**Background**

We are a plastics moulder that makes toys, with our own toolroom and assembly benches. We need a remote-control humanoid robot for children, to play with on hard floors indoors. It travels on its own legs; the child sets its arms and head by hand. A 38 kHz infrared handset is designed separately. This is a low-priced toy, and cost matters in every piece.

**Goals**

- Drive forwards and backwards at 120 mm/s or more, and spin on the spot.
- Move its legs in a visible stride while it travels, with the body upright.
- Play tunes and speech, and light up at face and chest.
- Arms turn all the way round and stay where they are put; the head turns at least 25 degrees each way.
- Sell in several colour schemes from the same tools, without painting.

**Constraints**

- 100,000 a year.
- Standing at rest: at most 280 mm high, 230 mm wide and 120 mm deep. At most 550 g with cells.
- 4.5 V from AA cells, about 3 W while driving. The cells can be reached only with a tool, and the door's fastener stays with the door. Reversed cells or a jammed drive must do no harm.
- It survives a child's handling: 70 N on a forearm, downwards or sideways; 70 N sideways on a foot; 110 N down on the head; 0.34 N·m twisting the head against its stop; 1.4 N·m forcing a leg against its stop.
- Pushing the robot along the floor by hand must not break its drive.
- No wire shows outside.
- Our moulds open along one straight line and have no sliding cores. Assembly is by hand, with power screwdrivers.

---

**What the feet have to do**

1. **Roll, don't step.** I estimate 520 g with cells, a weight of 5.1 N. A true walk needs the body balanced over one foot at a time. The feet stand 73 mm apart, so the weight would have to swing tens of millimetres sideways at every step, with actuators for it. With a stride of 19 mm, 120 mm/s would also take six steps a second. Wheels in the feet give the speed, and the legs only have to look as if they walk.

2. **A motor in each foot.** Spinning needs two drives. Motors in the torso would need shafts through moving hips and ankles; in the feet, only two wires cross those joints, and the weight sits low. Across the foot, a size 130 motor with its shaft and tabs takes 37 mm of about 40 inside and leaves no room for wheels. It lies lengthwise, and a crown wheel turns the drive to the axle.

3. **81:1, with a clutch.** Three stages of 8:24 and one of 10:30 give 81:1. At an expected 10,500 rpm the axle turns at 130 rpm: π × 24 mm × 130/60 = 163 mm/s. Torque is 0.7 mN·m × 81 × 0.6 = 34 mN·m, or 2.8 N at the tyres of each foot. Even with a rolling resistance of a fifth of the weight, each foot needs only 0.5 N. A sprung face clutch on the axle slips at an estimated 60 mN·m, so a push by hand can't load the small gears beyond that. Acetal and nylon alternate through the train, so no gear meshes with its own material.

**Legs that stride with flat soles**

4. **A parallelogram in each leg.** With the foot fixed to the leg, a swing of 8 degrees would lift one end of the 49.5 mm wheelbase by 7 mm. Instead, two acetal links, 10 mm ahead of the leg's axis and 10 mm behind, run 69 mm from hip to ankle on 4 mm steel pins. The sole stays parallel to the torso.

5. **No hip motor.** The feet swing the legs. A nylon rocker in the pelvis engages a fork on each hip, so one leg goes back as the other goes forward. Both then shorten equally, by 69 × (1 − cos 8°) = 0.7 mm, and both feet stay down.

6. **A spring brings the legs together.** Its preload is 5.3 N at 12 mm from the rocker's axis, which comes to 83 mN·m at the hips and about 118 at the stops. At full stride the weight spreads the legs by at most 5.1 N × 9.6 mm = 49 mN·m, so the spring wins if the wheels roll freely; with the motors stopped, that is to be tested. A gentle spin loads the hips with an estimated 63 mN·m and leaves the legs together. Sharp pulses to one motor push harder, as far as the tyres grip, and should make them stride.

**Where a child pulls**

7. **Hips.** With 70 N at the lower edge of the sole, 102 mm below the hip, the peg carries 7.1 N·m. It is 12.6 mm across with a bore of about 6: 38 MPa, close to the yield of ABS. It turns in a ribbed acetal plate that the torso holds at the pelvis floor and the belt. A slot in the thigh stops against the front link pin; 1.4 N·m at 10 mm is 140 N there. At 38 MPa an ABS peg would have no margin for the notch at its root, so the inner leg halves are polycarbonate, which yields at about 60 MPa but costs more; 60/38 = 1.6 doesn't cover the notch, as a step with a chamfer of only 0.4 mm about doubles the stress. The root needs a larger radius, or the peg more thickness, and then a test.

8. **Arms.** The elbow is rigid, a hollow tongue 13.2 × 11.6 mm that runs 18 mm into the forearm. With 70 N across the fingertips, 80 mm away, it sees about 25 MPa. For a downward pull, the shoulder pad's edge bears on the torso 16 mm below the pivot, so the peg is pulled rather than bent. A sideways pull at the fingertips, 100 mm below the pivot, makes the pad's upper edge bear 17 mm above it: 70 N × 117/17 = 480 N on the peg. Its flange and seat have still to be calculated for that.

9. **Poses.** Shoulders and neck turn on flanged pegs trapped between shell halves. An O-ring of 10 × 1.5 mm, squeezed by 17%, gives an estimated 100 mN·m of friction. Ratchets would hold only set angles. A lug stops the head at 30 degrees; 0.34 N·m puts about 41 N on it.

**Shells, colours and power**

10. **Half shells with straight pull.** Snap hooks would mean undercuts, so I use tapping screws, driven from behind or from the inner side of the legs. The neck and shoulder pivots lie in the seams, where each half moulds half a bearing. Walls are 1.6 mm. Notches in the seam lean 3 degrees, where the mould's halves shut on each other.

11. **Colour by piece.** Crest, chin guard, collar, cuffs and soles are separate mouldings. A new scheme is a change of granulate.

12. **Three AA cells in the back.** Side by side they need a bay 45 mm wide in a 58 mm waist. The door's M2.5 screw runs in a brass insert, because it is opened often, and a nylon washer keeps it in the door. A resettable fuse sits directly on the plus contact, each motor has its own, and two transistors block reversed cells.

**Making**

- ABS: all other shells, trim, gear cases and wheels. Polycarbonate: inner leg halves, visor and chest lens. Acetal: links, hip plates, levers, rollers, spring collars, pinions and half the gears. Nylon: rocker, clutch discs and the other gears. TPE: tyres. All are injection moulded, which 100,000 sets a year justify.
- Cell contacts: stamped steel, nickel plated. Axles: headed from wire and knurled. Springs: coiled. Circuit boards: FR4.
- Bought: motors, capacitors, AA cells, speaker, switch, fuse, steel pins, O-rings, 41 tapping screws, and the door's screw, insert and washer.

**Wiring**

- Two leads to each motor pass under the hip plate's rear ear, through a window in the thigh and down the leg.
- Six leads pass through the 7 mm bore of the neck.
- The board's two supply leads have slack, so the back can lie open while plugged in.
- Cells, motors and speaker use sockets of different series.

**Assembly and service**

1. Build the gearbox: pins, crown wheel, motor, gears, axle, lid, wheels, rollers.
2. Close foot and sole round the gearbox, the lower pins and the links.
3. Add the inner leg half, pass the motor's plug through, then fit hip plate, lever and outer half.
4. Close the arms; cement the cuffs.
5. Close the head; cement ear discs and crest.
6. Fit lens, collar, board, spring and rocker to the torso front; switch, contacts and fuse to the back.
7. Lay head, arms and legs in their seats, plug in the leads and close with six screws. Put in the cells and screw on the door. The same six screws open the torso for repair; the head stays shut, as its crest is cemented over its screws.

**Check against the brief**

- Speed: 163 mm/s expected; to be tested.
- Spin and stride: to be tested. Both depend on how the motors are pulsed, as nothing drives the hips directly.
- Body upright: met by the parallelogram.
- Sound and lights: speaker, visor and lens are drawn; the voice chip and lamps are planned, but their types aren't chosen and they aren't in the model yet; loudness to be tested.
- Remote control: the infrared receiver is planned for the head board, but not in the model yet; its range through the frosted visor is to be tested.
- Arms: all-round turning met; holding a pose to be tested. Head: met, 30 degrees each way against 25.
- Colours without paint: met.
- Size: met: about 250 high, 200 wide and 98 mm deep with the legs together, against 280, 230 and 120. The depth sets the hip stops. At 13 degrees, legs that stay apart when the motors stop would make it 98 + 31 = 129 mm; at 8 degrees it is 98 + 2 × 69 × sin 8° = 117 mm, at the price of a shorter stride.
- Mass: 520 g estimated, of which 513 g are the pieces and about 7 g the leads and the boards' parts; to be weighed.
- Supply: 4.5 V met; 2 × 0.35 A × 4.5 V = 3.2 W estimated, to be tested.
- Cell door: met.
- Reversed cells and jams: to be tested. A jammed motor takes about 1.1 A and its fuse trips at 1 A, so tired cells may not trip it. So the board also senses each motor's current and cuts a drive that stays jammed; the threshold has to be set by test, and it costs a few parts. A jammed wheel slips the clutch first, at about 0.35 A × 60/34 = 0.6 A, so the threshold must lie below that.
- Handling loads: not met yet. The hip peg is the weak spot: its root has to be strengthened. The shoulder peg's flange and seat have to be calculated. Then all loads are to be tested.
- Pushing by hand: clutch fitted; slip torque to be tested.
- Hidden wires: met. The motors' leads cross a gap of about 1 mm between pelvis and thigh, well in from its edge. A raised rim round the thigh's window narrows it to about 0.6 mm there, too little for a lead of 1 mm to slip out, and doesn't rub on the pelvis.
- Straight-opening moulds: met. Assembly by hand with screwdrivers: met for the shells; trim also needs cement, wheels and pins a hand press, the door's insert heat, and leads soldering. Whether your benches can do all that is still a question to you.
- Cost: not costed; pieces, tools and bench time must be priced before release.
- The soles clear the floor by only 2 mm. That keeps the wheels hidden, but a rug will stop the robot.

design.py (build123d, millimetres) builds the pieces and their assembly, and ends with product, the parts list, where each made piece names the folder of its shop programs. Its other words: bodies: what moves as one, the first standing still; joins: how the copies of a body hold; joints: a tree, each at 0 in the pose drawn; holds_by: the pair that keeps a setting, or hand, or load; flexible: thin and springy; stops: copies that meet at the end of a range; loops: pins that close a linkage; couples: gears, screws, belts and cables; rolls: how it runs on the floor; springs: their two ends; cables: drawn only; order: each copy with the way it comes from, and how far; show: about six seconds of the product at work; set: formed after fitting; along: threaded on before the wire is fixed; window: a spring in windows of both bodies; in_place: wound, tied or threaded where it sits; yearly: how many are made in a year; spec: the ratings, loads, sizes and flows of such a product; turn: leaves its place by turning; drives: what moves each axis; tolerances: datums, sizes and fits that matter, by piece. Part 1 of 3:

FILE: design.py
"""S-09 remote-control toy robot: moulded ABS shells, a geared motor in each foot, swinging legs, arms and head set by hand.

Its infrared handset is a controller in a case of its own, and is left out.
"""

import math
import multiprocessing
from bisect import bisect
from functools import cache
from itertools import accumulate

from build123d import *


# Every half shell is drawn as it lies in its mould: the seam on z = 0, the pull along +z, y the height above the floor.
# Its body is a row of arches over the seam: (height, half width, depth, fullness), or with two edges in place of the half width.
# Fullness 2 is an ellipse, 4 nearly square. In an outline, points in a list of their own lie on a smooth curve.

# Mouldings
WALL = 1.6
DRAFT = 1.0  # degrees
BOSS_DRAFT = 0.6
SHUT_DRAFT = 3  # of notches in the seam, where the mould's halves shut on each other
CEMENT = 0.1  # gap under cemented trim
PLAY = 0.15  # a side, between mouldings that run on each other
SEAM = 0.05  # a side, between mouldings that locate each other
LEAD_IN = 0.3  # chamfer where one piece enters another
CORNER_R, ROOT_R = WALL / 2, 0.5  # inside corners between walls, and at the roots of ribs and bosses
LAND = 0.6  # where a step crosses a steep face, its edge ends in a land so far under the skin
LINE_W, LINE_DEEP = 0.45, 0.3  # engraved panel lines
TALL = 48  # higher than any half shell
UP, DOWN = (Align.CENTER, Align.CENTER, Align.MIN), (Align.CENTER, Align.CENTER, Align.MAX)

# Axes
NECK_Z, NECK_TURN = 193, 30
SHOULDER_X, SHOULDER_Z = 37, 176
HIP_Z, HIP_SWING = 104, 8  # with its legs left apart, the robot is still under 120 deep
ANKLE_Z = 35
LEG_X, FOOT_X = 33, 36.5

# Head
FACE = [(190, 17.5, 27, 1.7), (198, 19.5, 28.5, 1.7), (206, 20.5, 29.5, 1.65), (216, 21, 31.5, 1.6), (224, 21, 31.5, 1.6), (230, 20, 28, 1.6)]
NAPE = [(190, 17.5, 19, 2.2), (198, 19.5, 21, 2.2), (206, 20.5, 23.5, 2.3), (216, 21, 25.5, 2.3), (224, 21, 25.5, 2.3), (230, 20, 23, 2.3)]
JAW = [(0, 193.5), (6, 194), (14, 197.3), (23, 199.5), (23, 229), (0, 229)]
HELMET_FRONT = [(218, 25.5, 38.5, 1.7), (224, 25.5, 37.3, 1.7), (231, 25.3, 33, 1.8), (237, 21.8, 27.5, 1.9), (242, 16.3, 20.5, 2)]
HELMET_REAR = [(218, 25.5, 34.5, 2.5), (224, 25.5, 34, 2.5), (231, 25.3, 30.5, 2.5), (237, 21.8, 26, 2.3), (242, 16.3, 19.5, 2)]
HELMET_TOP = (5.5, 1)  # height and roundness of the crown
BROW = [(0, 220), (17, 225.5), (28, 226), (28, 255), (0, 255)]
NECK_GUARD = [(0, 220), (17, 222), (28, 226), (28, 255), (0, 255)]
CREST_RIM = [(-44, 218.6), (-34, 225.2), (-13, 228), [(-7, 230.8), (1, 232.2), (9, 231.2)], (18, 228), (38, 224)]  # (y, z) of its lower edge
CREST_RIDGE = [(0, -45), (7.5, -45), (9.3, -28), (13.5, -10), (14, 6), (10, 25), (0, 25)]  # (x, y) from above
CREST_PLATE = [(0, -35.5), (5, -32.3), (9.8, -12), (10.3, 0.8), (0, 0.8)]
VISOR = [(0, 205.3), (11.6, 208.4), (16.1, 214.4), (17.1, 224.8), (0, 219.6)]
VISOR_STEP = [(11.2, 208.4), (15.8, 214.6)]
CHIN = [(0, 193.4), (1, 193.4), (6, 195.3), (13.7, 200.3), (13, 208.2), (0, 204.9)]
CHIN_FACET = [(0, 193.9), (5.8, 195.8), (13.2, 200.6), (12.8, 205.6), (0, 202.3)]
TEMPLE = [(15.6, 215), (19.8, 214.2), (20.3, 225.6), (16.4, 225.6)]
CHEEK = [(14.1, 199.6), (19, 200.6), (19, 213.4), (16.4, 213.4), (13.6, 208.6)]
CHEEK_STEPS = [[(14.2, 199), (13.6, 209.4)], [(13.2, 207.8), (16.7, 213.8)]]
NECK_R, TEMPLE_Y = 18, 15.3
EAR_Z, EAR_R, EAR_X = 214, 13.5, 27.7
EAR_RING_R, EAR_RING_X = 14.3, 21.8
EAR_DISC_R, EAR_DISC_H, EAR_STEM_R = 8.3, 1.8, 5.5

# Torso
CHEST = [(116, 29, 20, 2.7), (133, 29, 20, 2.7), (141, 29, 20.5, 2.6), (147, 31.5, 23, 2.5), (158, 37.5, 28.5, 2.3), (168, 41, 30.5, 2.3), (178, 42, 29, 2.4), (187, 40.5, 24, 2.6), (193, 37.8, 17.5, 2.8), (199.5, 33, 6, 2.8)]
BACK = [(116, 29, 21, 3.3), (133, 29, 21, 3.3), (141, 29, 21, 3.3), (147, 31.5, 21.5, 3.2), (158, 37.5, 22.5, 3), (168, 41, 23, 3), (178, 42, 23, 3), (187, 40.5, 21.5, 3), (193, 37.8, 18, 3), (199.5, 33, 8, 2.8)]
TRUNK = [(0, 120.5), (SHOULDER_X, 120.5), (SHOULDER_X, 193), (33, 196), (24, 196.5), (21, NECK_Z), (0, NECK_Z)]
BELT_BODY = [(102, 30, 21, 2.5), (112, 33, 23, 2.5), (122, 34.7, 23.5, 2.5), (134, 34.7, 22.5, 2.5)]
BELT = [(0, 105), (11, 106.5), (20, 112), (30, 118), (37, 123), (37, 131), (23, 130.5), (21, 127.8), (0, 126.5)]
REAR_BELT = BELT[:6] + [(22, 130.5), (20, 124.5), (0, 124.5)]  # dips under the battery door
REAR_TRUNK = [(0, 119), (SHOULDER_X, 119)] + TRUNK[2:]  # reaches deeper into the belt, as that dips
PELVIS_BODY = [(88, 23, 15, 3), (96, 24, 19, 3), (106, 24.5, 20.5, 3), (119, 24.5, 20.5, 3)]
PELVIS_X = 20
PELVIS = [(0, 90.3), [(8, 90.7), (15, 92)], (PELVIS_X, 93.5), (PELVIS_X, 117), (0, 117)]
SHIELD_BODY = [(86, 24, 16.5, 2.2), (96, 24, 22.8, 2.2), (108, 24, 26.5, 2.2), (120, 24, 26.8, 2.2), (133, 24, 24.5, 2.2)]
SHIELD = [(0, 89), (6.5, 89), (10, 101), (11.5, 113), (14, 122), (11.5, 130.5), (9, 128.6), (0, 129)]
BUCKLE = [(0, 102), [(3.8, 103.3), (6.2, 108), (6.9, 115)], (5, 122), (0, 122.5)]
BUCKLE_TOP = [(0, 104.5), [(2.8, 105.5), (4.4, 109), (4.9, 115)], (3.6, 120), (0, 120.3)]
COLLAR = [(0, 143.6), (8, 144.2), (14, 148.2), [(21, 154), (26, 162.5), (29.5, 173), (32, 186)], (33, 200), (25.2, 200), [(23, 190), (19.8, 183), (18.6, 178), (17.5, 170), (15.8, 161.8), (12.1, 156.3), (6, 153.8)], (0, 153.3)]
COLLAR_RIDGE = [(0, 148.4), [(8, 149.3), (16, 153.5), (22, 161), (26, 172), (29, 186)], (30.6, 201), (26.2, 201), [(24, 190), (20.8, 183), (19.6, 178), (18.5, 170), (16.8, 161.4), (12.7, 155.5), (6.2, 152.8)], (0, 152.3)]
LENS = [(0, 153.9), [(6, 154.4), (11.7, 156.8), (15.2, 162), (16.9, 170)], (17.9, 179.5), (16, 182), [(12, 179), (7, 176.7)], (0, 175.7)]
GORGET = [(0, 177), [(7, 178), (12, 180.4)], (17, 184), (21.5, 191), (17, 192), [(12, 186.5)], (5.5, 184), (4.5, 181.5), (0, 181.2)]
FLANKS = [[(38, 152.8), (26.5, 157.5), (22.8, 152.8), (33.5, 144.5)], [(31.5, 143.4), (20.5, 151), (14.5, 146.8), (30.5, 138.6)]]
BELLY = [(0, 130.6), (6.5, 130.6), (7.5, 134.2), (11, 135.5), (11, 141), (8, 143), (0, 142.5)]
BELLY_DOT = (0, 136.7)
WAIST_RIBS, WAIST_RIB_X, WAIST_RIB_H = (132.2, 135.3), 24, 1.7
SHIELD_LINE = [(11, 129.4), (5.6, 122.8)]
DIFFUSER_D, DIFFUSER_PITCH, DIFFUSER_DEEP = 2.6, 3.8, 0.3  # round cells on the backs of the visor and the lens
BELT_LINES = [[(36, 127.6), (14, 117)], [(22, 129.6), (20, 126.2), (14.5, 125.6)]]

# Shoulder and upper arm: the pad's rows run along x, as (x, bottom, top, depth, fullness)
PAD = [(35, 158.5, 193, 16.5, 2.3), (47, 157, 197.5, 19, 2.3), (57, 156, 198.5, 20, 2.3), (66, 159, 194.5, 18, 2.3), (72, 163, 188, 14, 2.2)]
PAD_END = (4.6, 1)
PAD_EDGE = [(SHOULDER_X + 0.3, 150), (46, 150), (48.3, 164), [(52, 173.5), (56, 178.5), (60, 180), (65, 177.5)], (70, 174), (80, 172), (80, 205), (SHOULDER_X + 0.3, 205)]
PAD_PLATE = [(38.2, 188.8), (50, 189.6), (56, 193), (61, 202), (38.2, 202)]
PAD_RIDGE = [(38.2, 185.6), (49, 185.6), (56, 185.2), (63.5, 189), (69.5, 199), (63, 203), (57.5, 192), (50.5, 188.2), (38.2, 187.5)]
PAD_LIP = [(61, 181), (66, 178.2), (70.4, 175), (79, 173.3), (79, 177.8), (66, 186.2), (61, 184.5)]
PAD_LINES = [[(39, 183.5), (48, 183.5), (49.5, 181.5), (48.5, 177)], [(39, 181.3), (46, 181.3), (46.8, 177.5)]]
UPPER_ARM = [(43, 183, 43, 164, 11, 2.5), (57, 184, 50, 162.5, 12, 2.5), (67.5, 177.5, 52.4, 160, 12, 2.5), (70.2, 166.5, 53.8, 157, 10, 2.3), (70, 158, 54.6, 153.6, 8.5, 2.1), (70.8, 150, 55.5, 146.6, 8, 2)]

# Forearm and hand, about the middle of the cuff's upper edge
WRIST, FOREARM_TILT = (76.5, 117), 12.5
CUFF_H, ELBOW = 10.5, (-6.5, 36)
CUFF_SEAT = [(-13, -14.5, 14.5, 12, 2.2), (-9, -18.3, 18.3, 15.2, 2.2), (-4, -20.5, 20.5, 17, 2.2), (1, -21.2, 21.2, 17.8, 2.2), (5, -21.1, 21.1, 17.8, 2.2)]
FOREARM = CUFF_SEAT + [(11, -21.2, 18, 17.3, 2.2), (18, -20.6, 15.3, 16, 2.2), (26, -19, 12.3, 14, 2.2), (35, -16.6, 9, 11.5, 2.2), (48, -14, 6, 9, 2.2)]
FOREARM_EDGE = [(-26, -CUFF_H + 0.2), (26, -CUFF_H + 0.2), (26, 45.5), (3.8, 45.5), (2.8, ELBOW[1]), (-26, ELBOW[1])]
ARM_GUARD = [(-3, 1), (25, 1), (25, 45.1), (4.2, 45.1), (3.1, 35.5), (1.6, 30), (1.8, 22), (-1, 13)]
ARM_PAD = [(10, 1.6), (26, 1.6), (26, 21), (15, 21), [(11.5, 16), (10, 9)]]
ARM_PLATE = [(7.5, 11), (10, 19), (14, 22.5), (24, 22.5), (24, 32), (9, 32), (7.5, 22)]
ELBOW_LINES = [[(-15.5, 33), (-14.6, 29.8), (-12.9, 27.2), (-10.4, 25.4), (-7.4, 24.6), (-4.3, 24.8), (-1.7, 26.3), (0.1, 29.3), (0.4, 34)],
               [(-16, 26), (-14.4, 23), (-12, 20.8), (-9.3, 19.7), (-6.4, 19.4), (-3.8, 20.1), (-1.5, 21.6)], [(-3.6, 19), (-2.2, 13), (-4.6, 8.5), (-4.6, 1.5)]]
HAND = [(-16.5, -28.6, -7.3, -28.2, 5.8, 2.4), (-17.8, -22, -7, -24.5, 7.2, 2.4), (-17.2, -14.5, -6.5, -21, 8.5, 2.4), (-11.3, -5.5, -4.8, -19, 10.5, 2.5), (2, -3.5, -2.5, -18.4, 12, 2.6), (14, -9.5, -0.5, -19.6, 12.5, 2.6), (18.2, -21, 0.5, -22.2, 13.3, 2.7), (16.9, -31, -0.1, -26, 13.2, 2.7), (10, -38.7, -2, -29.7, 12.5, 2.7), (1.8, -42, -4.6, -33.6, 11, 2.7)]
HAND_ENDS = dict(start=(4.6, 2), end=(4.8, 2))
HAND_LINES = [[(20, -26.5), (12, -27.5), (8, -25), (4, -18), (-1, -14.8)], [(20, -17), (13, -19), (11, -23)], [(19, -30.5), (12.5, -31.5)], [(-19.5, -19.5), (-14, -20.5)]]

# Leg, seen from the side: (height, front, back, depth of the outer half, of the inner half, fullness)
THIGH = [(81, -14.5, 14.5, 11, 11.5, 3.2), (92, -15.5, 15.5, 12.3, 12.3, 3.2), (104, -16, 16, 13, 12.4, 3.2)]
THIGH_TOP, THIGH_INSIDE = (12.3, 2), 4.2  # the inner half is fuller, and lies flat on the pelvis
THIGH_EDGE = [(-20, 84), (20, 84), (20, 120), (-20, 120)]
SHIN = [(9, -38, 35, 30, 24, 2.9), (24, -36, 33.5, 29.3, 23.2, 2.9), (37, -32, 29.5, 26.3, 21.5, 2.7), (49, -25.5, 23, 21.8, 20, 2.6), (60, -19.5, 17.5, 16.8, 18.5, 2.6), (71, -15, 14.4, 12, 14.6, 2.9), (79, -13.9, 13.9, 10.6, 12, 3.2), (90, -13.8, 13.8, 10, 9.5, 3.2)]
HEM = [(-45, 41.2), (-33, 38.7), [(-24, 33.2), (-15, 23)], (-8, 13), (8, 13), [(14, 23.5), (22, 33)], (36, 40.3), (36, 89), (-45, 89)]
KNEE_Z, KNEE_R, KNEE_OUT, KNEE_IN = 78.5, 6, 13.4, 17.5
KNEE_NOTCHES = 6
KNEE_GUARD = [(-20, 83.3), (-6.8, 83.3), (-7.5, 74), (-5.5, 69), (-9.5, 66), (-24, 68)]
KNEE_PAD = [(-12, 74.5), (-24, 73), (-30, 57), (-17, 56)]
KNEE_PAD_FACE = [(-1, 76), (3.2, 76), (5.5, 68.5), (5.2, 63), (3, 54), (-1, 54)]  # seen from ahead
SHIN_BAND = [(-44, 40.4), (-33, 39.4), [(-24, 34), (-15, 23.9)], (-10, 16.9), (-10, 34), (-17, 43), (-25, 46.3), (-22.7, 51.5), (-40, 52.5)]
BAND_LINE, BAND_STEP = [(-24.5, 46.6), (-30.5, 38.4)], [(-22.4, 52), (-25, 46.1)]
SHIN_PLATE = [(-11, 37), (-20.5, 47.6), (-21, 53), (-34, 54), (-30, 59.5), (-19, 58), (-13, 51)]
BLADE = [(-2.5, 71.5), (-8.7, 38), (-8.7, 17), (-5, 12.6), (5, 12.6), (8.7, 17), (8.7, 38), (3, 71.5)]
BLADE_LINES = [[(-0.9, 69), (-5.6, 40)], [(1.3, 69), (5.6, 40)]]
VENT = [(-7.2, 34), (-7.2, 18), (-4.2, 14.5), (4.2, 14.5), (7.2, 18), (7.2, 34), (4.2, 38), (-4.2, 38)]
LOUVRES = [[(-5, z), (5, z)] for z in range(21, 35, 3)]
INNER_PLATES = [[(-8.8, 45), (20, 45), (12, 62), (4, 71), (-4, 71)], [(-9.2, 29), (19.5, 29), (24, 33.5), (22, 43.8), (-8.9, 43.8)]]
CALF, CALF_W = [(14, 58), (30, 58), (36, 41.5), (23, 41.5)], 7
THIGH_PLATE = [(-19, 95.5), (19, 95.5), (19, 109), (8, 112), (-8, 112), (-19, 109)]
THIGH_RIB, THIGH_RIB_W = [(-19, 101), (19, 101), (19, 119), (-19, 119)], 3
THIGH_LINE = [(-19, 92.5), (19, 92.5)]

# Foot, seen from the side: (height, toe, heel, half width, fullness at toe and heel)
SOLE_Z, SOLE_LEDGE_Z, FOOT_TOP = 2, 11.5, 40.3
FOOT = [(0, -50, 44.5, 21.8, (2.7, 3.6)), (8, -48.6, 43, 21.6, (2.7, 3.7)), (16, -45, 40, 21, (2.6, 3.8)), (23, -40, 35, 20.6, (2.5, 3.4)), (29, -31.8, 27.5, 19.7, (2.5, 2.9)), (35, -20, 19, 18.5, (2.5, 2.7)), (42, -9, 9, 16.4, (2.5, 2.6))]
SOLE = [(-55, SOLE_Z), (50, SOLE_Z), (50, 20), (30, 19), (23, 14), (-23, 14), (-27, 16.5), (-55, 16.5)]
SOLE_LINES = [[(-54, 4.2), (17, 4.2)], [(-54, 12.3), (-27, 12.3), (-23, 9), (20, 9)]]
HEEL = [(17.5, 2.4), (52, 2.4), (52, 14.5), (27, 14)]

# Tapping screws and their bosses
SCREW_D, SCREW_L, SMALL_SCREW_D, SMALL_SCREW_L = 2.6, 8, 2.2, 6
PILOT_D, BOSS_D, SMALL_PILOT_D, SMALL_BOSS_D = 2.1, 5.3, 1.75, 4.6
CLEAR_D, WELL_D, TUBE_D, SEAT_H = 2.9, 5.5, 8.2, 2.4
SPIGOT_D, SPIGOT_H = 4.3, 0.8  # each boss enters the other half and locates it
SOCKET_D = SPIGOT_D + 0.16
TIE_T = 0.9  # ribs that tie the bosses to the shoulder joint's walls
ARMPIT = (50, 166)  # where the upper arm's wall meets the pad's
OVER_ARM = [(52, 179), (57, 174), (68, 172), (68, 186), (52, 186)]  # here the pad's lower wall runs on over the arm
PAD_BEARS_Z = 160  # a pull on the arm presses the pad's edge on the torso here; both walls are thicker
CREST_PEG_Z = (242, 248.5)  # it finds a hole in the skull, and is cemented there and round its rim
HEAD_SCREWS = [(-7.3, 238), (7.3, 238)]
TORSO_SCREWS = [(side * x, z) for x, z in ((29, 188.5), (30.2, 163), (23.3, 122.2)) for side in (-1, 1)]
SHOULDER_SCREWS = [(53, 189), (61, 169)]
FOREARM_SCREWS = [(-3.5, 10), (9.3, -22.5)]
LEG_SCREWS = [(-19.5, 44), (16.6, 47.5), (0, 90.3)]
SOLE_SCREWS = [(-43.5, 7.2), (38.3, 7.2)]
STUD_D = 2.4  # pegs under cemented trim
CHIN_STUDS, COLLAR_STUDS = [(0, 199)], [(0, 148.8), (-25, 181), (25, 181)]
CREST_HOLLOW = [(0, -31.5), (6, -31.5), (8, -25), (12, -10), (12.4, 6), (9, 22.5), (0, 22.5)]  # cores out the ridge
VISOR_TABS = [(0, 204), (2, 204), (10, 206.7), (10, 223.6), (0, 220.5)]
LENS_FLANGE, PANE_T, VISOR_HOLLOW = 1.4, 1.2, 14.8

# Pivots of neck and shoulders: a flanged peg with an O-ring for friction
PEG_R, PEG_BORE_R, PEG_FLANGE_R, PEG_SEAT_L = 6.1, 3.5, 8, 3.5
ORING_ID, ORING_CORD, ORING_AT = 10, 1.5, 1.75  # squeezed 17%: about 100 mN m, against 14 from a raised arm
NECK_LUG_W, NECK_LUG_R, NECK_STOP_T = 7, 11.5, 1.8
SEAT_FLARE, SEAT_FLARE_H = 0.4, 2  # the half seats open toward the seam, and lead the O-ring in

# Elbow: the upper arm runs on into the forearm as a tongue, which bears in two walls
TONGUE, TONGUE_WALL = (6.6, 5.8, 18), 1.8
TONGUE_CORNER, TONGUE_FLANGE, ELBOW_WALL, ELBOW_RIB = 2.4, 1.5, 2.4, 2

# Hips: each leg's peg turns in a hip plate, which the torso holds at the pelvis's floor and at the belt
HIP_PEG_D, HIP_BORE_D, HIP_RING_D = 12.6, 6.4, 15
HIP_KEY, HIP_KEY_L = (-5.4, 4.7), 4  # its front flat, and the other three
HIP_PLATE = [(0, -9), (6.4, -9), (8, -7.4), (8, -3.7), (13.7, -3.7), (13.7, 3.7), (9.6, 7.5), (7, 17), (7, 21.5), (0, 21.5)]  # about the hip's axis
HIP_PLATE_X, HIP_PLATE_T, HIP_EAR_Y, HIP_EAR_D = 15, 3, HIP_PLATE[4][0], 2 * HIP_PLATE[5][1]
HIP_HUB_D, HIP_SLEEVE_D, HIP_HUB_X = 16.6, 14.8, (11.5, 20.1)
HIP_FACE = LEG_X - HIP_HUB_X[1] - PLAY  # from the leg's seam
HIP_RIB_Y, HIP_RIB_T, HIP_RIB_TOP = 4.5, 2.6, 17
HIP_SHELF = (121.9, 123.4)
HIP_LEADS = (10.2, -4.9)  # the motor's leads pass under the plate's rear ear
# Two links on steel pins, ahead of the leg's axis and behind it, keep the torso upright over the sole
LINK_OFFSET, LINK_X, LINK_W, LINK_EYE_D = 10, (29.5, 34.5), 3, 7.2
LINK_PIN_D, LINK_PIN_L, LINK_PLAY, LINK_PRESSED = 4, 26, 0.08, 0.04
HIP_PIN_X = HIP_HUB_X[0] + 1  # the upper pins are pressed in as far as this
STOP_SLOT_W, WINDOW_W, WINDOW_ARC = 4.5, 5.2, (-33, 14)  # in the thigh: the front pin stops the leg; the window at the rear pin passes the motor's plug
WINDOW_RIM_T, WINDOW_RIM_LOW = 1, 0.2  # the window's rim hides the leads, and lies so much lower than the thrust ring
# A rocker on the torso's front takes a fork on each hip peg, so that one leg goes back as the other goes forward
LEVER_X, LEVER_T, LEVER_HUB_D, LEVER_BOSS_H = HIP_HUB_X[0] - PLAY, 3.4, 16.4, 10.2
FORK = [(0, 8), (10, 7.8), (15, 5.6)]  # outside of a prong
ROCKER_Y, ROCKER_T, ROCKER_ARM = 12.5, 4, LEVER_X - LEVER_T / 2
ROCKER_BALL_D, ROCKER_HUB_D, ROCKER_POST_D, ROCKER_NECK = 7, 13, 6.6, 4.6
ROCKER_TAIL = [(0, 4), (4.2, 4), (4.6, 7), (6.3, 9.2), (6.3, 16), (3.5, 16.9), (0, 16.9)]
WASHER_HEAD_D = 8
CENTRING_SPRING = dict(wire=0.5, outer=5, active_coils=7, free_length=15.5, fitted_length=10)
CENTRING_Y, CENTRING_Z = ROCKER_Y + ROCKER_T / 2 + PLAY / 2, HIP_Z + 12

# Ankles
ANKLE_PEG_D, ANKLE_BOSS_D, ANKLE_HALF, ANKLE_PEG_L = 6, 9, 20, 4.4
ANKLE_OPENING = (15, 10.5)  # half length and half width, in the top of the foot

# Gearbox in each foot, greased, seen from the side; heights along the pins count from the lid
MODULE, SHIFT, BACKLASH = 0.5, 0.4, 0.07
PINION, WHEEL, LAST_PINION, OUTPUT = 8, 24, 10, 30  # teeth
RATIO = (WHEEL / PINION) ** 3 * OUTPUT / LAST_PINION
TYRE_D, TYRE_W, RIM_D, WHEEL_W = 24, 4.1, 19.4, 5
AXLE_D, AXLE_END_D, PIN_D, PIN_L = 2.5, 2, 1.5, 16  # the axle's knurled ends pass its bearings
RUNNING = 0.12  # a bore that turns on steel is so much larger
PIN_ROOM, GEAR_POSITION = 0.15, 0.14  # the pins' room in the lid, more than the zone that case and lid hold their gear centres in
AXLE = Vector(20.5, TYRE_D / 2)
STAGE_WAYS = (104, 173, 242)  # from the axle to the third gear, on to the second, on to the crown wheel
THIRD = AXLE + Vector(MODULE * (LAST_PINION + OUTPUT) / 2, 0).rotate(Axis.Z, STAGE_WAYS[0])
SECOND = THIRD + Vector(MODULE * (PINION + WHEEL) / 2, 0).rotate(Axis.Z, STAGE_WAYS[1])
CROWN = SECOND + Vector(MODULE * (PINION + WHEEL) / 2, 0).rotate(Axis.Z, STAGE_WAYS[2])
CASE_IN, CASE_T, CASE_WALL = 15.2, 1.8, 1.3  # clear width, lid and floor, rim
CASE_TOP, CASE_REST_Y = 30.7, 16.5  # a rib in the foot rests on the case there, above the axle
CASE = [(-33.4, 4), (12.5, 4), (16.5, 2.4), (24.5, 2.4), (30.1, 8), (30.1, 15.5), (25.3, 25.5), (20, CASE_TOP), (7, CASE_TOP), (2, 27.1), (-25, 27.1), (-33.4, 20.5)]
CASE_SCREWS = [(-3.7, 23.6), (-3.7, 7.6)]
ROLLER_D, ROLLER_W, CASE_PEG_D, CASE_PEG_L = 12, 4, 3.8, 7.6
ROLLER_HUB_PROUD = 0.4  # the hub takes the thrust, and the rim has the gate
ROLLER, CASE_MOUNT = (-29, ROLLER_D / 2), (-10.5, 7)
CASE_HALF, WHEEL_GAP = CASE_IN / 2 + CASE_T, 0.3
AXLE_L, AXLE_POINT = 2 * (CASE_HALF + WHEEL_GAP + WHEEL_W), 0.3
CROWN_AT, SECOND_AT, THIRD_AT = (6.4, 10.45, 11.9), (3.9, 6.8, 8.8), (0.2, 4.4, 6.2)  # end of the pinion, faces of the wheel
CROWN_R = (5.5, 6.8)
GATE_RING, OUTPUT_GATE_RING, GATE_SUNK = (2.3, 4.7), (3.3, 5.7), 0.5  # a recess in each wheel's back keeps the gate's mark off the thrust ribs
OUTPUT_AT, CLUTCH_AT, COLLAR_AT = (1.4, 3.6), (0.15, 9), (12.2, 15.05)
CLUTCH_R, CLUTCH_TEETH, CLUTCH_TOOTH_H, SLEEVE_D = (3.1, 5.4), 6, 0.65, 4.3
CLUTCH_SPRING = dict(wire=0.6, outer=6, active_coils=5, free_length=14, fitted_length=round(COLLAR_AT[0] - OUTPUT_AT[1], 2))
PRESSED, PIN_PRESSED = 0.03, 0.02  # a bore that is pressed on steel is so much smaller, less in the gear case; on the axle a knurl adds 0.2
PINION_L, PINION_HUB, PINION_RIBS = 4, (5.4, 3), 0.08  # four flats in its plain hub are crushed by so much on the motor's shaft; the teeth bear no press
MOTOR_D, MOTOR_FLATS, MOTOR_L, MOTOR_CAP, MOTOR_TABS = 20.1, 15.1, 25, 5, 3  # brushed motor, size 130
MOTOR_SHAFT_D, MOTOR_SHAFT_L, MOTOR_BOSS_D, MOTOR_BOSS_H = 2, 9, 6.1, 1.6
CAPACITOR_D, CAPACITOR_T, CAPACITOR_LEAD_D = 4, 2.2, 0.5
MOTOR_FACE = CROWN.X - 4.2 - MOTOR_SHAFT_L

# Battery bay for three AA cells (IEC LR6)
CELL_D, CELL_L, CELL_PITCH, CELL_Y = 14.3, 50.3, 15, 10.2
BAY_HALF, BAY_Z, BAY_FLOOR, BAY_WALL = 22.6, (127.5, 182.7), 2.9, 1.4
CONTACT_T, CONTACT_W, CONTACT_H, CONTACT_LEG_W = 0.5, 8, 11.5, 3
LEG_ROOT, LEG_BEND, LEG_SLOT = 1.2, 60, 0.2  # each leg is bent over under the bay's floor; play in its slot
POLE_RIB_W, POLE_RIB_PROUD = 2, 0.6  # beside each plus contact: only a cell's pip reaches past it
CELL_SPRING = dict(wire=0.45, outer=5.4, active_coils=3, free_length=8.5, fitted_length=round(BAY_Z[1] - BAY_Z[0] - 2 * CONTACT_T - CELL_L, 2))
DOOR_TAB_X, DOOR_TAB_Y, DOOR_TAB_L = (2, 10), (17.8, 19.1), 2
DOOR_RIBS = (139, 155, 171)
DOOR_SCREW, DOOR_EAR_HALF, DOOR_EAR_Y = (0, 186.4), 4.3, 16.4
DOOR_SCREW_D, DOOR_SCREW_L, INSERT_D, INSERT_L, RETAINER_D, RETAINER_T = 2.5, 8, 3.5, 4, 5, 0.5
INSERT_HOLE_D = 3.2  # as moulded: the melt fills the insert's knurl
FENCES = [(-20.6, 20.6, 126.1), (-20.6, 20.6, 132.2), (-9, 20.6, 176.8), (-9, 20.6, 182.9)]  # from, to and height: they keep the leads off the contacts' legs
FENCE_T, FENCE_PROUD = 1.2, 1.8
FUSE, FUSE_PITCH, FUSE_LEAD = (9, 13, 3), 5, (0.6, 4)
FUSE_AT = (CELL_PITCH + FUSE_PITCH / 2, 176)

# Boards, speaker and switch
BOARD_T, BOARD_HOLE_D = 1.6, 2.5
MAIN_BOARD, MAIN_BOARD_Y = [(0, 136), (18, 136), (18, 148), (26, 166), (26, 176.5), (0, 176.5)], 12.6
MAIN_BOARD_HOLES = [(-22.5, 173), (22.5, 173), (-14.3, 139.7), (14.3, 139.7)]
HEAD_BOARD, HEAD_BOARD_Y = [(0, 198.6), (9.5, 198.6), (12, 204), (12, 224), (0, 224)], 13
HEAD_BOARD_HOLES = [(-5.6, 201.8), (5.6, 201.8)]
MAIN_SOCKETS = dict(cells=(0, 140.5), left=(-12.5, 146.6), right=(12.5, 146.6), head=(-7, 172), speaker=(8, 172))
HEAD_SOCKET = (0, 220)
PIN_PITCH = dict(EH=2.5, PH=2, ZH=1.5)  # JST series: EH for the cells, PH for the motors and the head, ZH for the speaker
SPEAKER_D, SPEAKER_H, SPEAKER_RIM, SPEAKER_RIM_H = 28, 5, 2, 0.6
SPEAKER_TRAY, SPEAKER_FLOOR, SPEAKER_CUP, SPEAKER_VENT = 2.6, 22, 13.5, 2.2
SPEAKER_Z, SPEAKER_Y = 215.5, 13
GRILLE = [(205.5, 6), (208.7, 8), (211.9, 9), (215.1, 9)]  # height and half length of each slot
SWITCH, SWITCH_LEVER, SWITCH_TRAVEL, SWITCH_PITCH = (12.7, 6.9, 8), (4, 3, 4), 4, 4.7
SWITCH_Z, SWITCH_Y = 113, 20.9
SWITCH_CLAMP, SWITCH_SCREWS = (24, 8), [(side * 9.4, SWITCH_Z) for side in (-1, 1)]


# Shapes that the shells are built from

def arch(x0, y0, x1, y1, high, n0, n1, foot, draft=1.5 * DRAFT):
    """One section of a body: a superellipse from one edge of the seam to the other, leaning in by the draft."""
    mid, half = Vector(x0 + x1, y0 + y1) / 2, Vector(x1 - x0, y1 - y0) / 2
    lean, fine = min(math.tan(math.radians(draft)) * high / half.length, 0.5), []
    for k in range(121):
        c, s = -math.cos(k * math.pi / 120), abs(math.sin(k * math.pi / 120)) * (k < 120)
        power = 2 / (n0 if c < 0 else n1)
        fine.append((math.copysign(abs(c) ** power, c) * (1 - lean * s ** power), s ** power))
    run = [0, *accumulate(math.hypot((b[0] - a[0]) * half.length, (b[1] - a[1]) * high) for a, b in zip(fine, fine[1:]))]
    points = []
    for k in range(13):
        i = min(bisect(run, s := run[-1] * k / 12) - 1, 119)
        across, up = (a + (b - a) * (s - run[i]) / (run[i + 1] - run[i]) for a, b in zip(fine[i], fine[i + 1]))
        points.append(mid + half * across + Vector(0, 0, (high - foot) * up + foot))
    ways = [(half * lean + Vector(0, 0, way * high)).normalized() * (run[-1] / 12) for way in (1, -1)]
    return Edge.make_spline(points, ways, parameters=list(range(13)), scale=False)


def evened(rows, step):
    """Rows at even steps, on curves that pass through the given ones and never overshoot them."""
    steps = [max(math.dist(a[:2], b[:2]), math.dist(a[2:4], b[2:4]), abs(a[4] - b[4])) for a, b in zip(rows, rows[1:])]
    rates = [[(v - u) / h for u, v in zip(a, b)] for a, b, h in zip(rows, rows[1:], steps)]
    slopes = [rates[0], *([2 * p * q / (p + q) if p * q > 0 else 0 for p, q in zip(a, b)] for a, b in zip(rates, rates[1:])), rates[-1]]
    run, count, out = [0, *accumulate(steps)], max(round(sum(steps) / step), 9), []
    for i in range(count + 1):
        k = min(bisect(run, s := run[-1] * i / count) - 1, len(steps) - 1)
        t, h = (s - run[k]) / steps[k], steps[k]
        out.append([(1 + 2 * t) * (1 - t) ** 2 * a + t * (1 - t) ** 2 * h * p + t * t * (3 - 2 * t) * b + t * t * (t - 1) * h * q for a, b, p, q in zip(rows[k], rows[k + 1], slopes[k], slopes[k + 1])])
    return out


def grown(rows, grow):
    """The rows of a body that lies so much further out."""
    out = []
    for k, row in enumerate(rows):
        before, after = rows[max(k - 1, 0)], rows[min(k + 1, len(rows) - 1)]
        across = Vector(row[2] - row[0], row[3] - row[1]).normalized()
        rails = [Vector(after[i] - before[i], after[i + 1] - before[i + 1]) for i in (0, 2)]
        a, b = (Vector(row[i], row[i + 1]) + across * (way * grow / max(across.cross(rail.normalized()).length, 0.4)) for i, way, rail in zip((0, 2), (-1, 1), rails))
        rise = (after[4] - before[4]) / across.cross((rails[0] + rails[1]) / 2).length
        out.append((a.X, a.Y, b.X, b.Y, row[4] + grow * min(math.hypot(1, rise), 2.5), *row[5:]))
    return out


def domed(rows, depth, roundness):
    """The rows with their last end closed over depth: roundness 2 is an ellipse, 1 a parabola."""
    a, b = Vector(*rows[-1][:2]), Vector(*rows[-1][2:4])
    mid, way = (a + b) / 2, (b - a).cross(Vector(0, 0, 1)).normalized()
    way *= math.copysign(1, way.dot(mid - Vector(rows[-2][0] + rows[-2][2], rows[-2][1] + rows[-2][3]) / 2))
    for f in (0.97, 0.9, 0.78, 0.62, 0.45, 0.3, 0.16):
        p, q = (mid + (edge - mid) * f + way * depth * (1 - f * f) ** (1 / roundness) for edge in (a, b))
        rows = rows + [(p.X, p.Y, q.X, q.Y, rows[-1][4] * f / (math.dist(rows[-1][:2], rows[-1][2:4]) / (b - a).length), *rows[-1][5:])]
    return rows


def all_rows(rows, grow, start, end):
    rows = grown([(*r[:5], *(r[5] if isinstance(r[5], tuple) else (r[5], r[5]))) for r in rows], grow)
    if end:
        rows = domed(rows, end[0] + grow, end[1])
    return domed(rows[::-1], start[0] + grow, start[1])[::-1] if start else rows


def hull(rows, grow=0.0, start=None, end=None, draft=1.5 * DRAFT):
    """A smooth half body over the seam through rows (x0, y0, x1, y1, depth, fullness). A room (grow under 0) reaches a little past the seam."""
    foot = min(grow, 0) / 8
    arches = [arch(*row, foot, draft) for row in evened(all_rows(rows, grow, start, end), 1.4 if start else 3 if end else 4.5)]
    skin = Shell.make_loft([Wire([edge]) for edge in arches]).face()
    chords = [Edge.make_line(edge @ 0, edge @ 1) for edge in (arches[0], arches[-1])]
    rails = [edge for edge in skin.edges() if abs((edge @ 0.5).Z - foot) < 1e-3]
    caps = [Face(Wire([edge, chord])) for edge, chord in zip((arches[0], arches[-1]), chords)]
    return Solid(Shell([skin, *caps, Face(Wire([*rails, *chords]))]))


def centred(rows):
    return [(-w, y, w, y, depth, n) for y, w, depth, n in rows]


def level(rows):
    return [(x0, y, x1, y, depth, n) for y, x0, x1, depth, n in rows]


def flipped(outline):
    """The outline on the other side of x = 0."""
    return [flipped(p) if isinstance(p, list) else (-p[0], p[1]) for p in reversed(outline)]


def whole(half):
    """A symmetric outline from its right half, which begins and ends on x = 0. Level lines and smooth curves run on across the middle."""
    ring = half + flipped(half[1:-1])
    for point, near in ((half[0], half[1]), (half[-1], half[-2])):
        k = ring.index(point)
        if isinstance(near, list):
            ring[k] = [point]
        elif near[1] == point[1]:
            del ring[k]
    return ring


def pair(outline):
    return [outline, flipped(outline)]


def box(x0, y0, x1, y1):
    return [(x0, y0), (x1, y0), (x1, y1), (x0, y1)]


def moved_out(points, by, closed=True):
    """The corners of a line drawn so far to its right."""
    out = []
    for k, p in enumerate(points):
        ways = [(b - a).normalized() for a, b, there in ((points[k - 1], p, closed or k), (p, points[(k + 1) % len(points)], closed or k < len(points) - 1)) if there]
        mitre = (ways[0] + ways[-1]) / (1 + ways[0].dot(ways[-1]))
        out.append(p + Vector(mitre.Y, -mitre.X) * by)
    return out


def prism(outline, grow=0.0, low=-1.0, high=TALL, draft=DRAFT):
    """The outline, true on the seam, drawn along the pull. It narrows upward by draft, or widens if that is negative."""
    marked = [(Vector(q), isinstance(p, list)) for p in outline for q in (p if isinstance(p, list) else [p])]
    if sum(a.cross(b).Z for (a, _), (b, _) in zip(marked, marked[1:] + marked[:1])) < 0:
        marked.reverse()
    corners = [k for k, (_, smooth) in enumerate(marked) if not smooth]
    rims = []
    for z in (low, high):
        ring = 2 * [p + Vector(0, 0, z) for p in moved_out([p for p, _ in marked], grow - z * math.tan(math.radians(draft)))]
        runs = [ring[a:b + 1] for a, b in zip(corners, corners[1:] + [corners[0] + len(marked)])]
        rims.append([Edge.make_line(*run) if len(run) == 2 else Edge.make_spline(run) for run in runs])
    sides = [Face(Wire.make_polygon([a @ 0, a @ 1, b @ 1, b @ 0])) if a.geom_type == GeomType.LINE else Face.make_surface_from_curves(a, b) for a, b in zip(*rims)]
    return Solid(Shell([*sides, *(Face(Wire(rim)) for rim in rims)]))


def plates(body, *outlines, high=TALL):
    """Raised panels: the parts of a grown body that lie within the outlines."""
    return [solid for outline in outlines for solid in (body & prism(outline, high=high)).solids()]


def lines(body, *paths):
    """Cutters for panel lines, down to a shrunk body."""
    strips = [moved_out([Vector(p) for p in path], LINE_W / 2, False) + moved_out([Vector(p) for p in path], -LINE_W / 2, False)[::-1] for path in paths]
    return Compound([prism([(p.X, p.Y) for p in strip], low=-0.02, draft=-BOSS_DRAFT) for strip in strips]).cut(body).solids()


def ledge(body, start, end, width=2.5):
    """Cutter for a step on a steep face. Its floor runs level from a line on a shrunk body out to the right, so that no feather edge is left."""
    start, end = Vector(start), Vector(end)
    out, sections = (end - start).normalized().cross(Vector(0, 0, 1)), []
    for k in range(5):
        foot = max((p for p, _ in body.find_intersection_points(Axis(start + (end - start) * k / 4, (0, 0, 1)))), key=lambda p: p.Z)
        rise = Vector(0, 0, 3 * width)
        sections.append(Wire.make_polygon([foot, foot + out * width, foot + out * width + rise, foot + rise - out * (rise.Z * math.tan(math.radians(DRAFT)))]))
    return Solid.make_loft(sections)


def off_seam(edges):
    return [edge for edge in edges if (edge @ 0.5).Z > 0]


def upright(edges):
    return [edge for edge in edges if abs((edge % 0.5).Z) > 0.9]


def rounded(room, radius=CORNER_R):
    """A room with all its corners rounded, but for those in the seam."""
    return room.solid().fillet(radius, off_seam(room.edges()))


def rooted(room, *ribs, radius=ROOT_R):
    """A room less ribs or bosses, each of which grows out of its walls with a radius."""
    with BuildPart() as less:
        add(room)
        for solid in ribs:
            add(solid, mode=Mode.SUBTRACT)
            outside = max((part.edges() for part in less.solids()), key=len)  # not the pilot holes
            fillet([edge for edge in off_seam(less.edges(Select.NEW)) if edge in outside], radius)
    return less.part


def post(at, d, low, high, draft=0.0):
    """A round post or hole along the pull, d across at its lower end."""
    base, change = Plane.XY.offset(low).shift_origin((*at, low)), (high - low) * math.tan(math.radians(draft))
    return Solid.make_cone(d / 2, d / 2 - change, high - low, base) if draft else Solid.make_cylinder(d / 2, high - low, base)


def mouth(at, d, z, way, size=LEAD_IN):
    """Cutter for the lead-in of a hole that starts at z and runs that way along the pull."""
    return Solid.make_cone(d / 2 + size + 0.1, d / 2 - 0.1, size + 0.2, Plane((*at, z - 0.1 * way), z_dir=(0, 0, way)))


def pointed(solid, end=-1, size=LEAD_IN):
    """A post with a lead-in on its upper end, or with end 0 on its lower one."""
    return solid.chamfer(size, None, solid.edges().group_by(Axis.Z)[end])


def ring_at(radii, low, high):
    return post((0, 0), 2 * radii[1], low, high) - post((0, 0), 2 * radii[0], low - 1, high + 1)


def turned(profile, origin, way, angle=180):
    """A profile of (along, radius), turned about an axis that lies in the seam; a third number rounds that corner."""
    plane = Plane((*origin, 0), x_dir=(*way, 0), z_dir=(0, 0, 1))
    with BuildPart() as spun:
        with BuildSketch(plane) as sketch:
            Polygon(*[p[:2] for p in profile], align=None)
            for p in profile:
                if len(p) > 2:
                    fillet(sketch.vertices().sort_by_distance((*p[:2], 0))[0], p[2])
        revolve(axis=Axis(plane.origin, plane.x_dir), revolution_arc=angle)
    return spun.part.solid()


def other_hand(piece):
    with BuildPart() as twin:
        add(mirror(piece, Plane.YZ, mode=Mode.PRIVATE))
    return twin.part


# The outer bodies, and with a negative grow the rooms in them

@cache
def face_body(front, grow=0.0):
    return hull(centred(FACE if front else NAPE), grow)


@cache
def helmet_body(front, grow=0.0):
    return hull(centred(HELMET_FRONT if front else HELMET_REAR), grow, end=HELMET_TOP)


def under_crest(grow=0.0):
    """All that lies below the crest's rim, in the robot's own frame."""
    return Plane.YZ * prism([(CREST_RIM[0][0], 205), (CREST_RIM[-1][0], 205), *(p[::-1] if isinstance(p, list) else p for p in CREST_RIM[::-1])], grow, -40, 40, 0)


@cache
def head_body(front, grow=0.0):
    ear = [(12, 0), (12, EAR_R + grow), (EAR_X - 0.5 + grow, EAR_R + grow, 4.2 + grow), (EAR_X + 0.35 + grow, 0)]
    neck = [(0, 0), (0, NECK_R + grow), (9, NECK_R - 1.5 + grow), (9, 0)]
    with BuildPart() as head:
        add(face_body(front, grow) & prism(whole(JAW), grow))
        add(helmet_body(front, grow - WALL - PLAY) & prism(whole(BROW if front else NECK_GUARD), grow, low=0 if grow == 0 else -1))  # the skull, under the crest
        rounds = [turned(ear, (0, EAR_Z), (side, 0), 360) for side in (1, -1)] + [turned(neck, (0, NECK_Z), (0, 1), 360)]
        add([solid & prism(box(-40, NECK_Z + 0.3, 40, 240), grow, min(grow, 0) / 16, draft=BOSS_DRAFT) for solid in rounds])
    return head.part


@cache
def chest_body(front, grow=0.0):
    return hull(centred(CHEST if front else BACK), grow)


@cache
def belt_body(grow=0.0):
    return hull(centred(BELT_BODY), grow)


@cache
def shield_body(grow=0.0):
    return hull(centred(SHIELD_BODY), grow)


def torso_parts(front, grow):
    """Chest, belt and pelvis, and in front the shield."""
    parts = [chest_body(front, grow) & prism(whole(TRUNK if front else REAR_TRUNK), grow), belt_body(grow) & prism(whole(BELT if front else REAR_BELT), grow), hull(centred(PELVIS_BODY), grow) & prism(whole(PELVIS), grow)]
    return parts + [shield_body(grow) & prism(whole(SHIELD), grow)] if front else parts


@cache
def torso_body(front, grow=0.0):
    with BuildPart() as torso:
        for part in torso_parts(front, grow):
            add(part)
    return torso.part


@cache
def pad_body(grow=0.0):
    return hull([(x, y1, x, y0, depth, n) for x, y0, y1, depth, n in PAD], grow, end=PAD_END)


FOREARM_FRAME = Pos(*WRIST) * Rot(0, 0, FOREARM_TILT)


@cache
def shoulder_body(grow=0.0):
    with BuildPart() as shoulder:
        add(pad_body(grow) & prism(PAD_EDGE, grow))
        add(hull(UPPER_ARM, grow) & FOREARM_FRAME * prism(box(-40, ELBOW[1] + SEAM, 20, 90), grow))
    return shoulder.part


@cache
def sleeve_body(grow=0.0):
    return hull(level(FOREARM), grow)


@cache
def hand_body(grow=0.0):
    return hull(HAND, grow, **HAND_ENDS)


@cache
def forearm_body(grow=0.0):
    with BuildPart() as forearm:
        add(sleeve_body(grow) & prism(FOREARM_EDGE if grow == 0 else box(-26, FOREARM_EDGE[0][1], 26, ELBOW[1]), grow))
        add(hand_body(grow))
    return forearm.part


def one_side(rows, outer):
    return level([(y, front, back, out if outer else inner, n) for y, front, back, out, inner, n in rows])


@cache
def thigh_body(outer, grow=0.0):
    return hull([row if outer else (*row[:5], THIGH_INSIDE) for row in one_side(THIGH, outer)], grow, end=THIGH_TOP)


@cache
def shin_body(outer, grow=0.0):
    return hull(one_side(SHIN, outer), grow)


@cache
def leg_body(outer, grow=0.0):
    knee = post((0, KNEE_Z), 2 * (KNEE_R + grow), 5, (KNEE_OUT if outer else KNEE_IN) + grow, 2 * DRAFT)
    with BuildPart() as leg:
        add(shin_body(outer, grow) & prism(HEM) if grow == 0 else shin_body(outer, grow))
        add(thigh_body(outer, grow) & prism(THIGH_EDGE, grow))
        add(knee.chamfer(0.8, None, knee.edges().group_by(Axis.Z)[-1]) if grow == 0 else knee)
    return leg.part


@cache
def foot_body(grow=0.0):
    return hull(level(FOOT), grow)


@cache
def sole_body(grow=0.0):
    return foot_body(grow + WALL + PLAY) & prism(SOLE if grow == 0 else box(-55, SOLE_Z, 49, 30), grow, draft=BOSS_DRAFT)


# The skins: bodies with their panels and panel lines

FRONT = Plane.XZ.location  # where a front half lies in the robot
REAR = Rot(0, 0, 180) * FRONT

def head_skin(front):
    with BuildPart() as skin:
        add(head_body(front))
        add(helmet_body(front) & prism(whole(BROW if front else NECK_GUARD), -0.2) & (FRONT if front else REAR).inverse() * under_crest())  # brim
        add([turned([(15, 0), (15, EAR_RING_R), (EAR_RING_X - 0.2, EAR_RING_R, 0.6), (EAR_RING_X + 0.2, 0)], (0, EAR_Z), (side, 0)) for side in (1, -1)])
        if front:
            cheek = plates(face_body(True, 0.7), CHEEK)[0].cut(*(ledge(face_body(True, 0.7 - LAND), *step) for step in CHEEK_STEPS))
            add([prism(temple, 0.2, 0, TEMPLE_Y) for temple in pair(TEMPLE)] + [cheek, cheek.mirror(Plane.YZ)])
    return skin.part


@cache
def crest_body(grow=0.0):
    """Both halves of the helmet as one body."""
    front, rear = (all_rows(centred(rows), grow, None, HELMET_TOP) for rows in (HELMET_FRONT, HELMET_REAR))
    rows = evened([(*a, *b) for a, b in zip(front, rear)], 3)
    return Solid.make_loft([Wire([FRONT * arch(*row[:7], 0), REAR * arch(*row[7:], 0)]) for row in rows])


def crest_skin():
    with BuildPart() as skin:
        add(crest_body())
        for rise, outline in ((2, CREST_RIDGE), (2.7, CREST_PLATE)):
            add(crest_body(rise) & Pos(0, 0, 219) * prism(whole(outline), 0.5, draft=1.5 * DRAFT))
        add(under_crest(SEAM), mode=Mode.SUBTRACT)
    return skin.part


def torso_skin(front):
    with BuildPart() as skin:
        add(torso_body(front))
        add(plates(chest_body(front, 0.9), *pair(FLANKS[0])) + plates(chest_body(front, 0.5), *pair(FLANKS[1])))
        add(plates(chest_body(front, 0.7), *(outline for z in WAIST_RIBS for outline in pair(box(WAIST_RIB_X, z, SHOULDER_X, z + WAIST_RIB_H)))))
        if front:
            add(plates(chest_body(True, 0.7), whole(BELLY), whole(GORGET)))
            add(plates(shield_body(1.4), whole(BUCKLE)))
            add(plates(shield_body(2.6), whole(BUCKLE_TOP)))
            add(post(BELLY_DOT, 3.4, 20.4, 30) - post(BELLY_DOT, 1.6, 20, 31), mode=Mode.SUBTRACT)
            add(lines(belt_body(-LINE_DEEP), *BELT_LINES, *map(flipped, BELT_LINES)) + lines(shield_body(-LINE_DEEP), *pair(SHIELD_LINE)), mode=Mode.SUBTRACT)
    return skin.part


@cache
def shoulder_skin():
    with BuildPart() as skin:
        add(shoulder_body())
        add(plates(pad_body(1), PAD_PLATE) + plates(pad_body(1.8), PAD_RIDGE) + plates(pad_body(0.6), PAD_LIP))
        add(lines(pad_body(-LINE_DEEP), *PAD_LINES), mode=Mode.SUBTRACT)
    return skin.part


@cache
def forearm_skin():
    with BuildPart() as skin:
        add(forearm_body())
        add(plates(sleeve_body(0.6), ARM_GUARD))
        add(plates(sleeve_body(1.5), ARM_PAD) + plates(sleeve_body(1.1), ARM_PLATE))
        add(lines(sleeve_body(-LINE_DEEP), *ELBOW_LINES) + lines(hand_body(-LINE_DEEP), *HAND_LINES), mode=Mode.SUBTRACT)
    return skin.part


def leg_skin(outer):
    with BuildPart() as skin:
        add(leg_body(outer))
        add([band - ledge(shin_body(outer, 0.9 - LAND), *BAND_STEP) for band in plates(shin_body(outer, 0.9), SHIN_BAND)])
        add(plates(shin_body(outer, 0.5), SHIN_PLATE) + plates(shin_body(outer, 1.3), KNEE_GUARD))
        add(plates(shin_body(outer, 2.6) & Plane.ZY * prism(KNEE_PAD_FACE, draft=0), KNEE_PAD) + plates(shin_body(outer, 2), CALF, high=CALF_W))
        if outer:
            add(plates(shin_body(True, 1.8), BLADE) + plates(thigh_body(True, 0.4), THIGH_PLATE))
            add(plates(shin_body(True, 2.5), VENT))
            add(lines(shin_body(True, 1.9), *LOUVRES) + lines(shin_body(True, 1.8 - LINE_DEEP), *BLADE_LINES), mode=Mode.SUBTRACT)
        else:
            add(plates(shin_body(False, 0.9), INNER_PLATES[0]) + plates(shin_body(False, 0.6), INNER_PLATES[1]))
            add(plates(thigh_body(False, 0.4), THIGH_RIB, high=THIGH_RIB_W))
            add(post((0, HIP_Z), HIP_RING_D, 6, HIP_FACE, DRAFT))  # thrust ring
            add(hip_arc(LINK_OFFSET + 0.25, WINDOW_ARC, WINDOW_W + 2 * WINDOW_RIM_T, 6, HIP_FACE - WINDOW_RIM_LOW - 6))  # rim round the window
        add(lines(thigh_body(outer, -LINE_DEEP), THIGH_LINE) + [ledge(shin_body(outer, 0.9 - LINE_DEEP), *BAND_LINE)], mode=Mode.SUBTRACT)
        face = KNEE_OUT if outer else KNEE_IN
        add(post((0, KNEE_Z), KNEE_R + 1, face - 0.4, face + 1) - post((0, KNEE_Z), 2.5, 0, face), mode=Mode.SUBTRACT)
        with Locations((0, KNEE_Z, face - 0.6)), PolarLocations(KNEE_R - 0.8, KNEE_NOTCHES):
            Box(2.2, 1.2, 1, align=UP, mode=Mode.SUBTRACT)
    return skin.part


@cache
def sole_skin():
    with BuildPart() as skin:
        add(sole_body())
        add(plates(foot_body(WALL + PLAY + 0.5), HEEL))
        add(lines(foot_body(WALL + PLAY - LINE_DEEP), *SOLE_LINES), mode=Mode.SUBTRACT)
    return skin.part


# Fastenings and pivots that the shells share

def pilot(at, d=PILOT_D, low=-1):
    """A drafted hole for a tapping screw, d across where the thread is half in."""
    return post(at, d + 0.1, low - 1, TALL + 1, BOSS_DRAFT)


def bosses(places, low=-1, d=BOSS_D, hole=PILOT_D):
    """Screw bosses, to be taken out of a shell's room."""
    return [post(at, d, low, TALL, -BOSS_DRAFT) - pilot(at, hole, low) for at in places]


def small_bosses(places, low):
    return bosses(places, low, SMALL_BOSS_D, SMALL_PILOT_D)


def spigots(places):
    return [pointed(post(at, SPIGOT_D, -SPIGOT_H, 0.5, -DRAFT), 0) - pilot(at) for at in places]


def tubes(places):
    return [post(at, TUBE_D, -1, TALL, -BOSS_DRAFT) for at in places]


def wells(places):
    """Counterbores that the screws are driven through."""
    return [post(at, WELL_D, SEAT_H, TALL, -BOSS_DRAFT) + post(at, CLEAR_D, SPIGOT_H, SEAT_H + 1) for at in places]


def sockets(places):
    return [post(at, SOCKET_D, -1, SPIGOT_H + 0.1) + mouth(at, SOCKET_D, 0, 1, 0.2) for at in places]


def screwed(places, tapped):
    """What one half gets for its screws: what stands in its room, what is added, what is cut away."""
    return (bosses(places), spigots(places), []) if tapped else (tubes(places), [], wells(places) + sockets(places))


def shell(skin, room, ribs=(), added=(), holes=()):
    """A skin hollowed by its room, with the ribs and bosses left standing in it."""
    with BuildPart() as hollow:
        add(room)
        if ribs:
            add(list(ribs), mode=Mode.SUBTRACT)
    with BuildPart() as piece:
        add(skin)
        add(hollow.part, mode=Mode.SUBTRACT)
        if added:
            add(list(added))
        if holes:
            add(list(holes), mode=Mode.SUBTRACT)
    return piece.part


def rib(x0, y0, x1, y1, low=-1.0):
    """A rib that thickens toward the shell it hangs from."""
    return prism(box(min(x0, x1), min(y0, y1), max(x0, x1), max(y0, y1)), low=low, draft=-BOSS_DRAFT)


def tie(boss, end):
    """A rib from a screw's boss to a wall."""
    way = (Vector(end) - Vector(boss)).normalized()
    line = [Vector(boss) + way * (BOSS_D / 2 - 0.8), Vector(end)]
    return prism([(p.X, p.Y) for p in moved_out(line, TIE_T / 2, False) + moved_out(line, -TIE_T / 2, False)[::-1]], draft=-BOSS_DRAFT)


def pivot_peg(origin, way):
    """Half of a peg that enters the torso at origin: thrust ring, journal with the O-ring's groove, flange. Its faces are coned for draft."""
    a, b, end = ORING_AT - 1, ORING_AT + 1, PEG_SEAT_L + 0.1
    thrust = [(-1.5, 0), (-1.5, PEG_FLANGE_R), (-0.18, PEG_FLANGE_R), (-0.1, PEG_R)]
    groove = [(a - 0.05, PEG_R), (a, ORING_ID / 2), (b, ORING_ID / 2), (b + 0.05, PEG_R)]
    flange = [(end, PEG_R), (end + 0.08, PEG_FLANGE_R), (end + WALL - 0.1, PEG_FLANGE_R), (end + WALL + 0.2, 0)]
    return turned(thrust + groove + flange, origin, way)


def shut_off(solid, low, high):
    """A seat or a core between two heights. Its ends lean, as the mould's halves shut on each other there."""
    return solid & prism(box(-TALL * 2, low, TALL * 2, high), low=-TALL / 4, draft=SHUT_DRAFT)


def seam_hole(origin, way, r, start, end):
    """A round hole whose axis lies in the seam."""
    hole = Solid.make_cylinder(r, end - start + 2, Plane((0, start - 1, 0), x_dir=(0, 0, -1), z_dir=(0, 1, 0)))
    return Plane((*origin, 0), x_dir=(way[1], -way[0], 0), z_dir=(0, 0, 1)) * shut_off(hole, start, end)


def flare(outline, size=LEAD_IN, high=2 * LEAD_IN):
    """Cutter for the lead-in of a seat that opens on the seam."""
    return prism(outline, size, -0.1, high + 0.1, math.degrees(math.atan2(size, high)))


def diffuser(outline, body):
    """Cutters for the round cells within an outline and clear of its rim, up to a body."""
    field, rise = prism(outline, low=0, draft=0), DIFFUSER_PITCH * math.sin(math.radians(60))
    rim, bounds, margin = field.faces().sort_by(Axis.Z)[0].outer_wire(), field.bounding_box(), DIFFUSER_D / 2 + WALL + 0.2
    grid = [((i + j % 2 / 2) * DIFFUSER_PITCH, bounds.min.Y + margin + 0.5 + j * rise) for j in range(int(bounds.size.Y / rise)) for i in range(-5, 5)]
    return (Compound([post(at, DIFFUSER_D, 5, TALL) for at in grid if field.is_inside((*at, 1)) and rim.distance_to((*at, 0)) > margin]) & body).solids()


def studs(places, body, low):
    return [post(at, STUD_D, low, TALL) & body for at in places]


def stud_holes(places):
    return [post(at, STUD_D + 2 * CEMENT, 12, TALL) for at in places]


# Head

NECK = (0, NECK_Z), (0, -1)


def head_seats():
    ears = [seam_hole((0, EAR_Z), (side, 0), EAR_STEM_R + CEMENT, EAR_X - 3, EAR_X + 3) for side in (1, -1)]
    return [seam_hole(*NECK, PEG_BORE_R, -3, 8), *ears, seam_hole((0, CREST_PEG_Z[0]), (0, 1), BOSS_D / 2 + CEMENT, 0, 6)]


def visor_window(grow=0.0, low=5):
    return prism(whole(VISOR), grow, low, draft=BOSS_DRAFT)


def make_head_front():
    ribs, added, _ = screwed(HEAD_SCREWS, True)
    lug_z = NECK_Z - PEG_SEAT_L - 0.2
    with BuildPart() as front:
        add(shell(head_skin(True), head_body(True, -WALL), ribs + small_bosses(HEAD_BOARD_HOLES, HEAD_BOARD_Y), added))
        add(pivot_peg(*NECK))
        lug = prism(box(-NECK_LUG_W / 2, lug_z - 1.4, NECK_LUG_W / 2, lug_z), low=PEG_R, high=NECK_LUG_R, draft=BOSS_DRAFT)  # ends the head's turn
        add(lug.chamfer(LEAD_IN, None, lug.faces().sort_by(Axis.Y)[-1].edges().sort_by(Axis.Z)[1:]))  # clear of the stops' roots
        add(head_seats() + stud_holes(CHIN_STUDS), mode=Mode.SUBTRACT)
        land = ledge(face_body(True, -LAND - 0.1), *VISOR_STEP, width=1.2)
        land += prism(box(15, VISOR_STEP[1][1] - 0.6, 17, 219), low=TEMPLE_Y, high=TEMPLE_Y + 2, draft=-DRAFT)  # runs on level with the temple
        add([visor_window(), land, land.mirror(Plane.YZ)], mode=Mode.SUBTRACT)
    return front.part
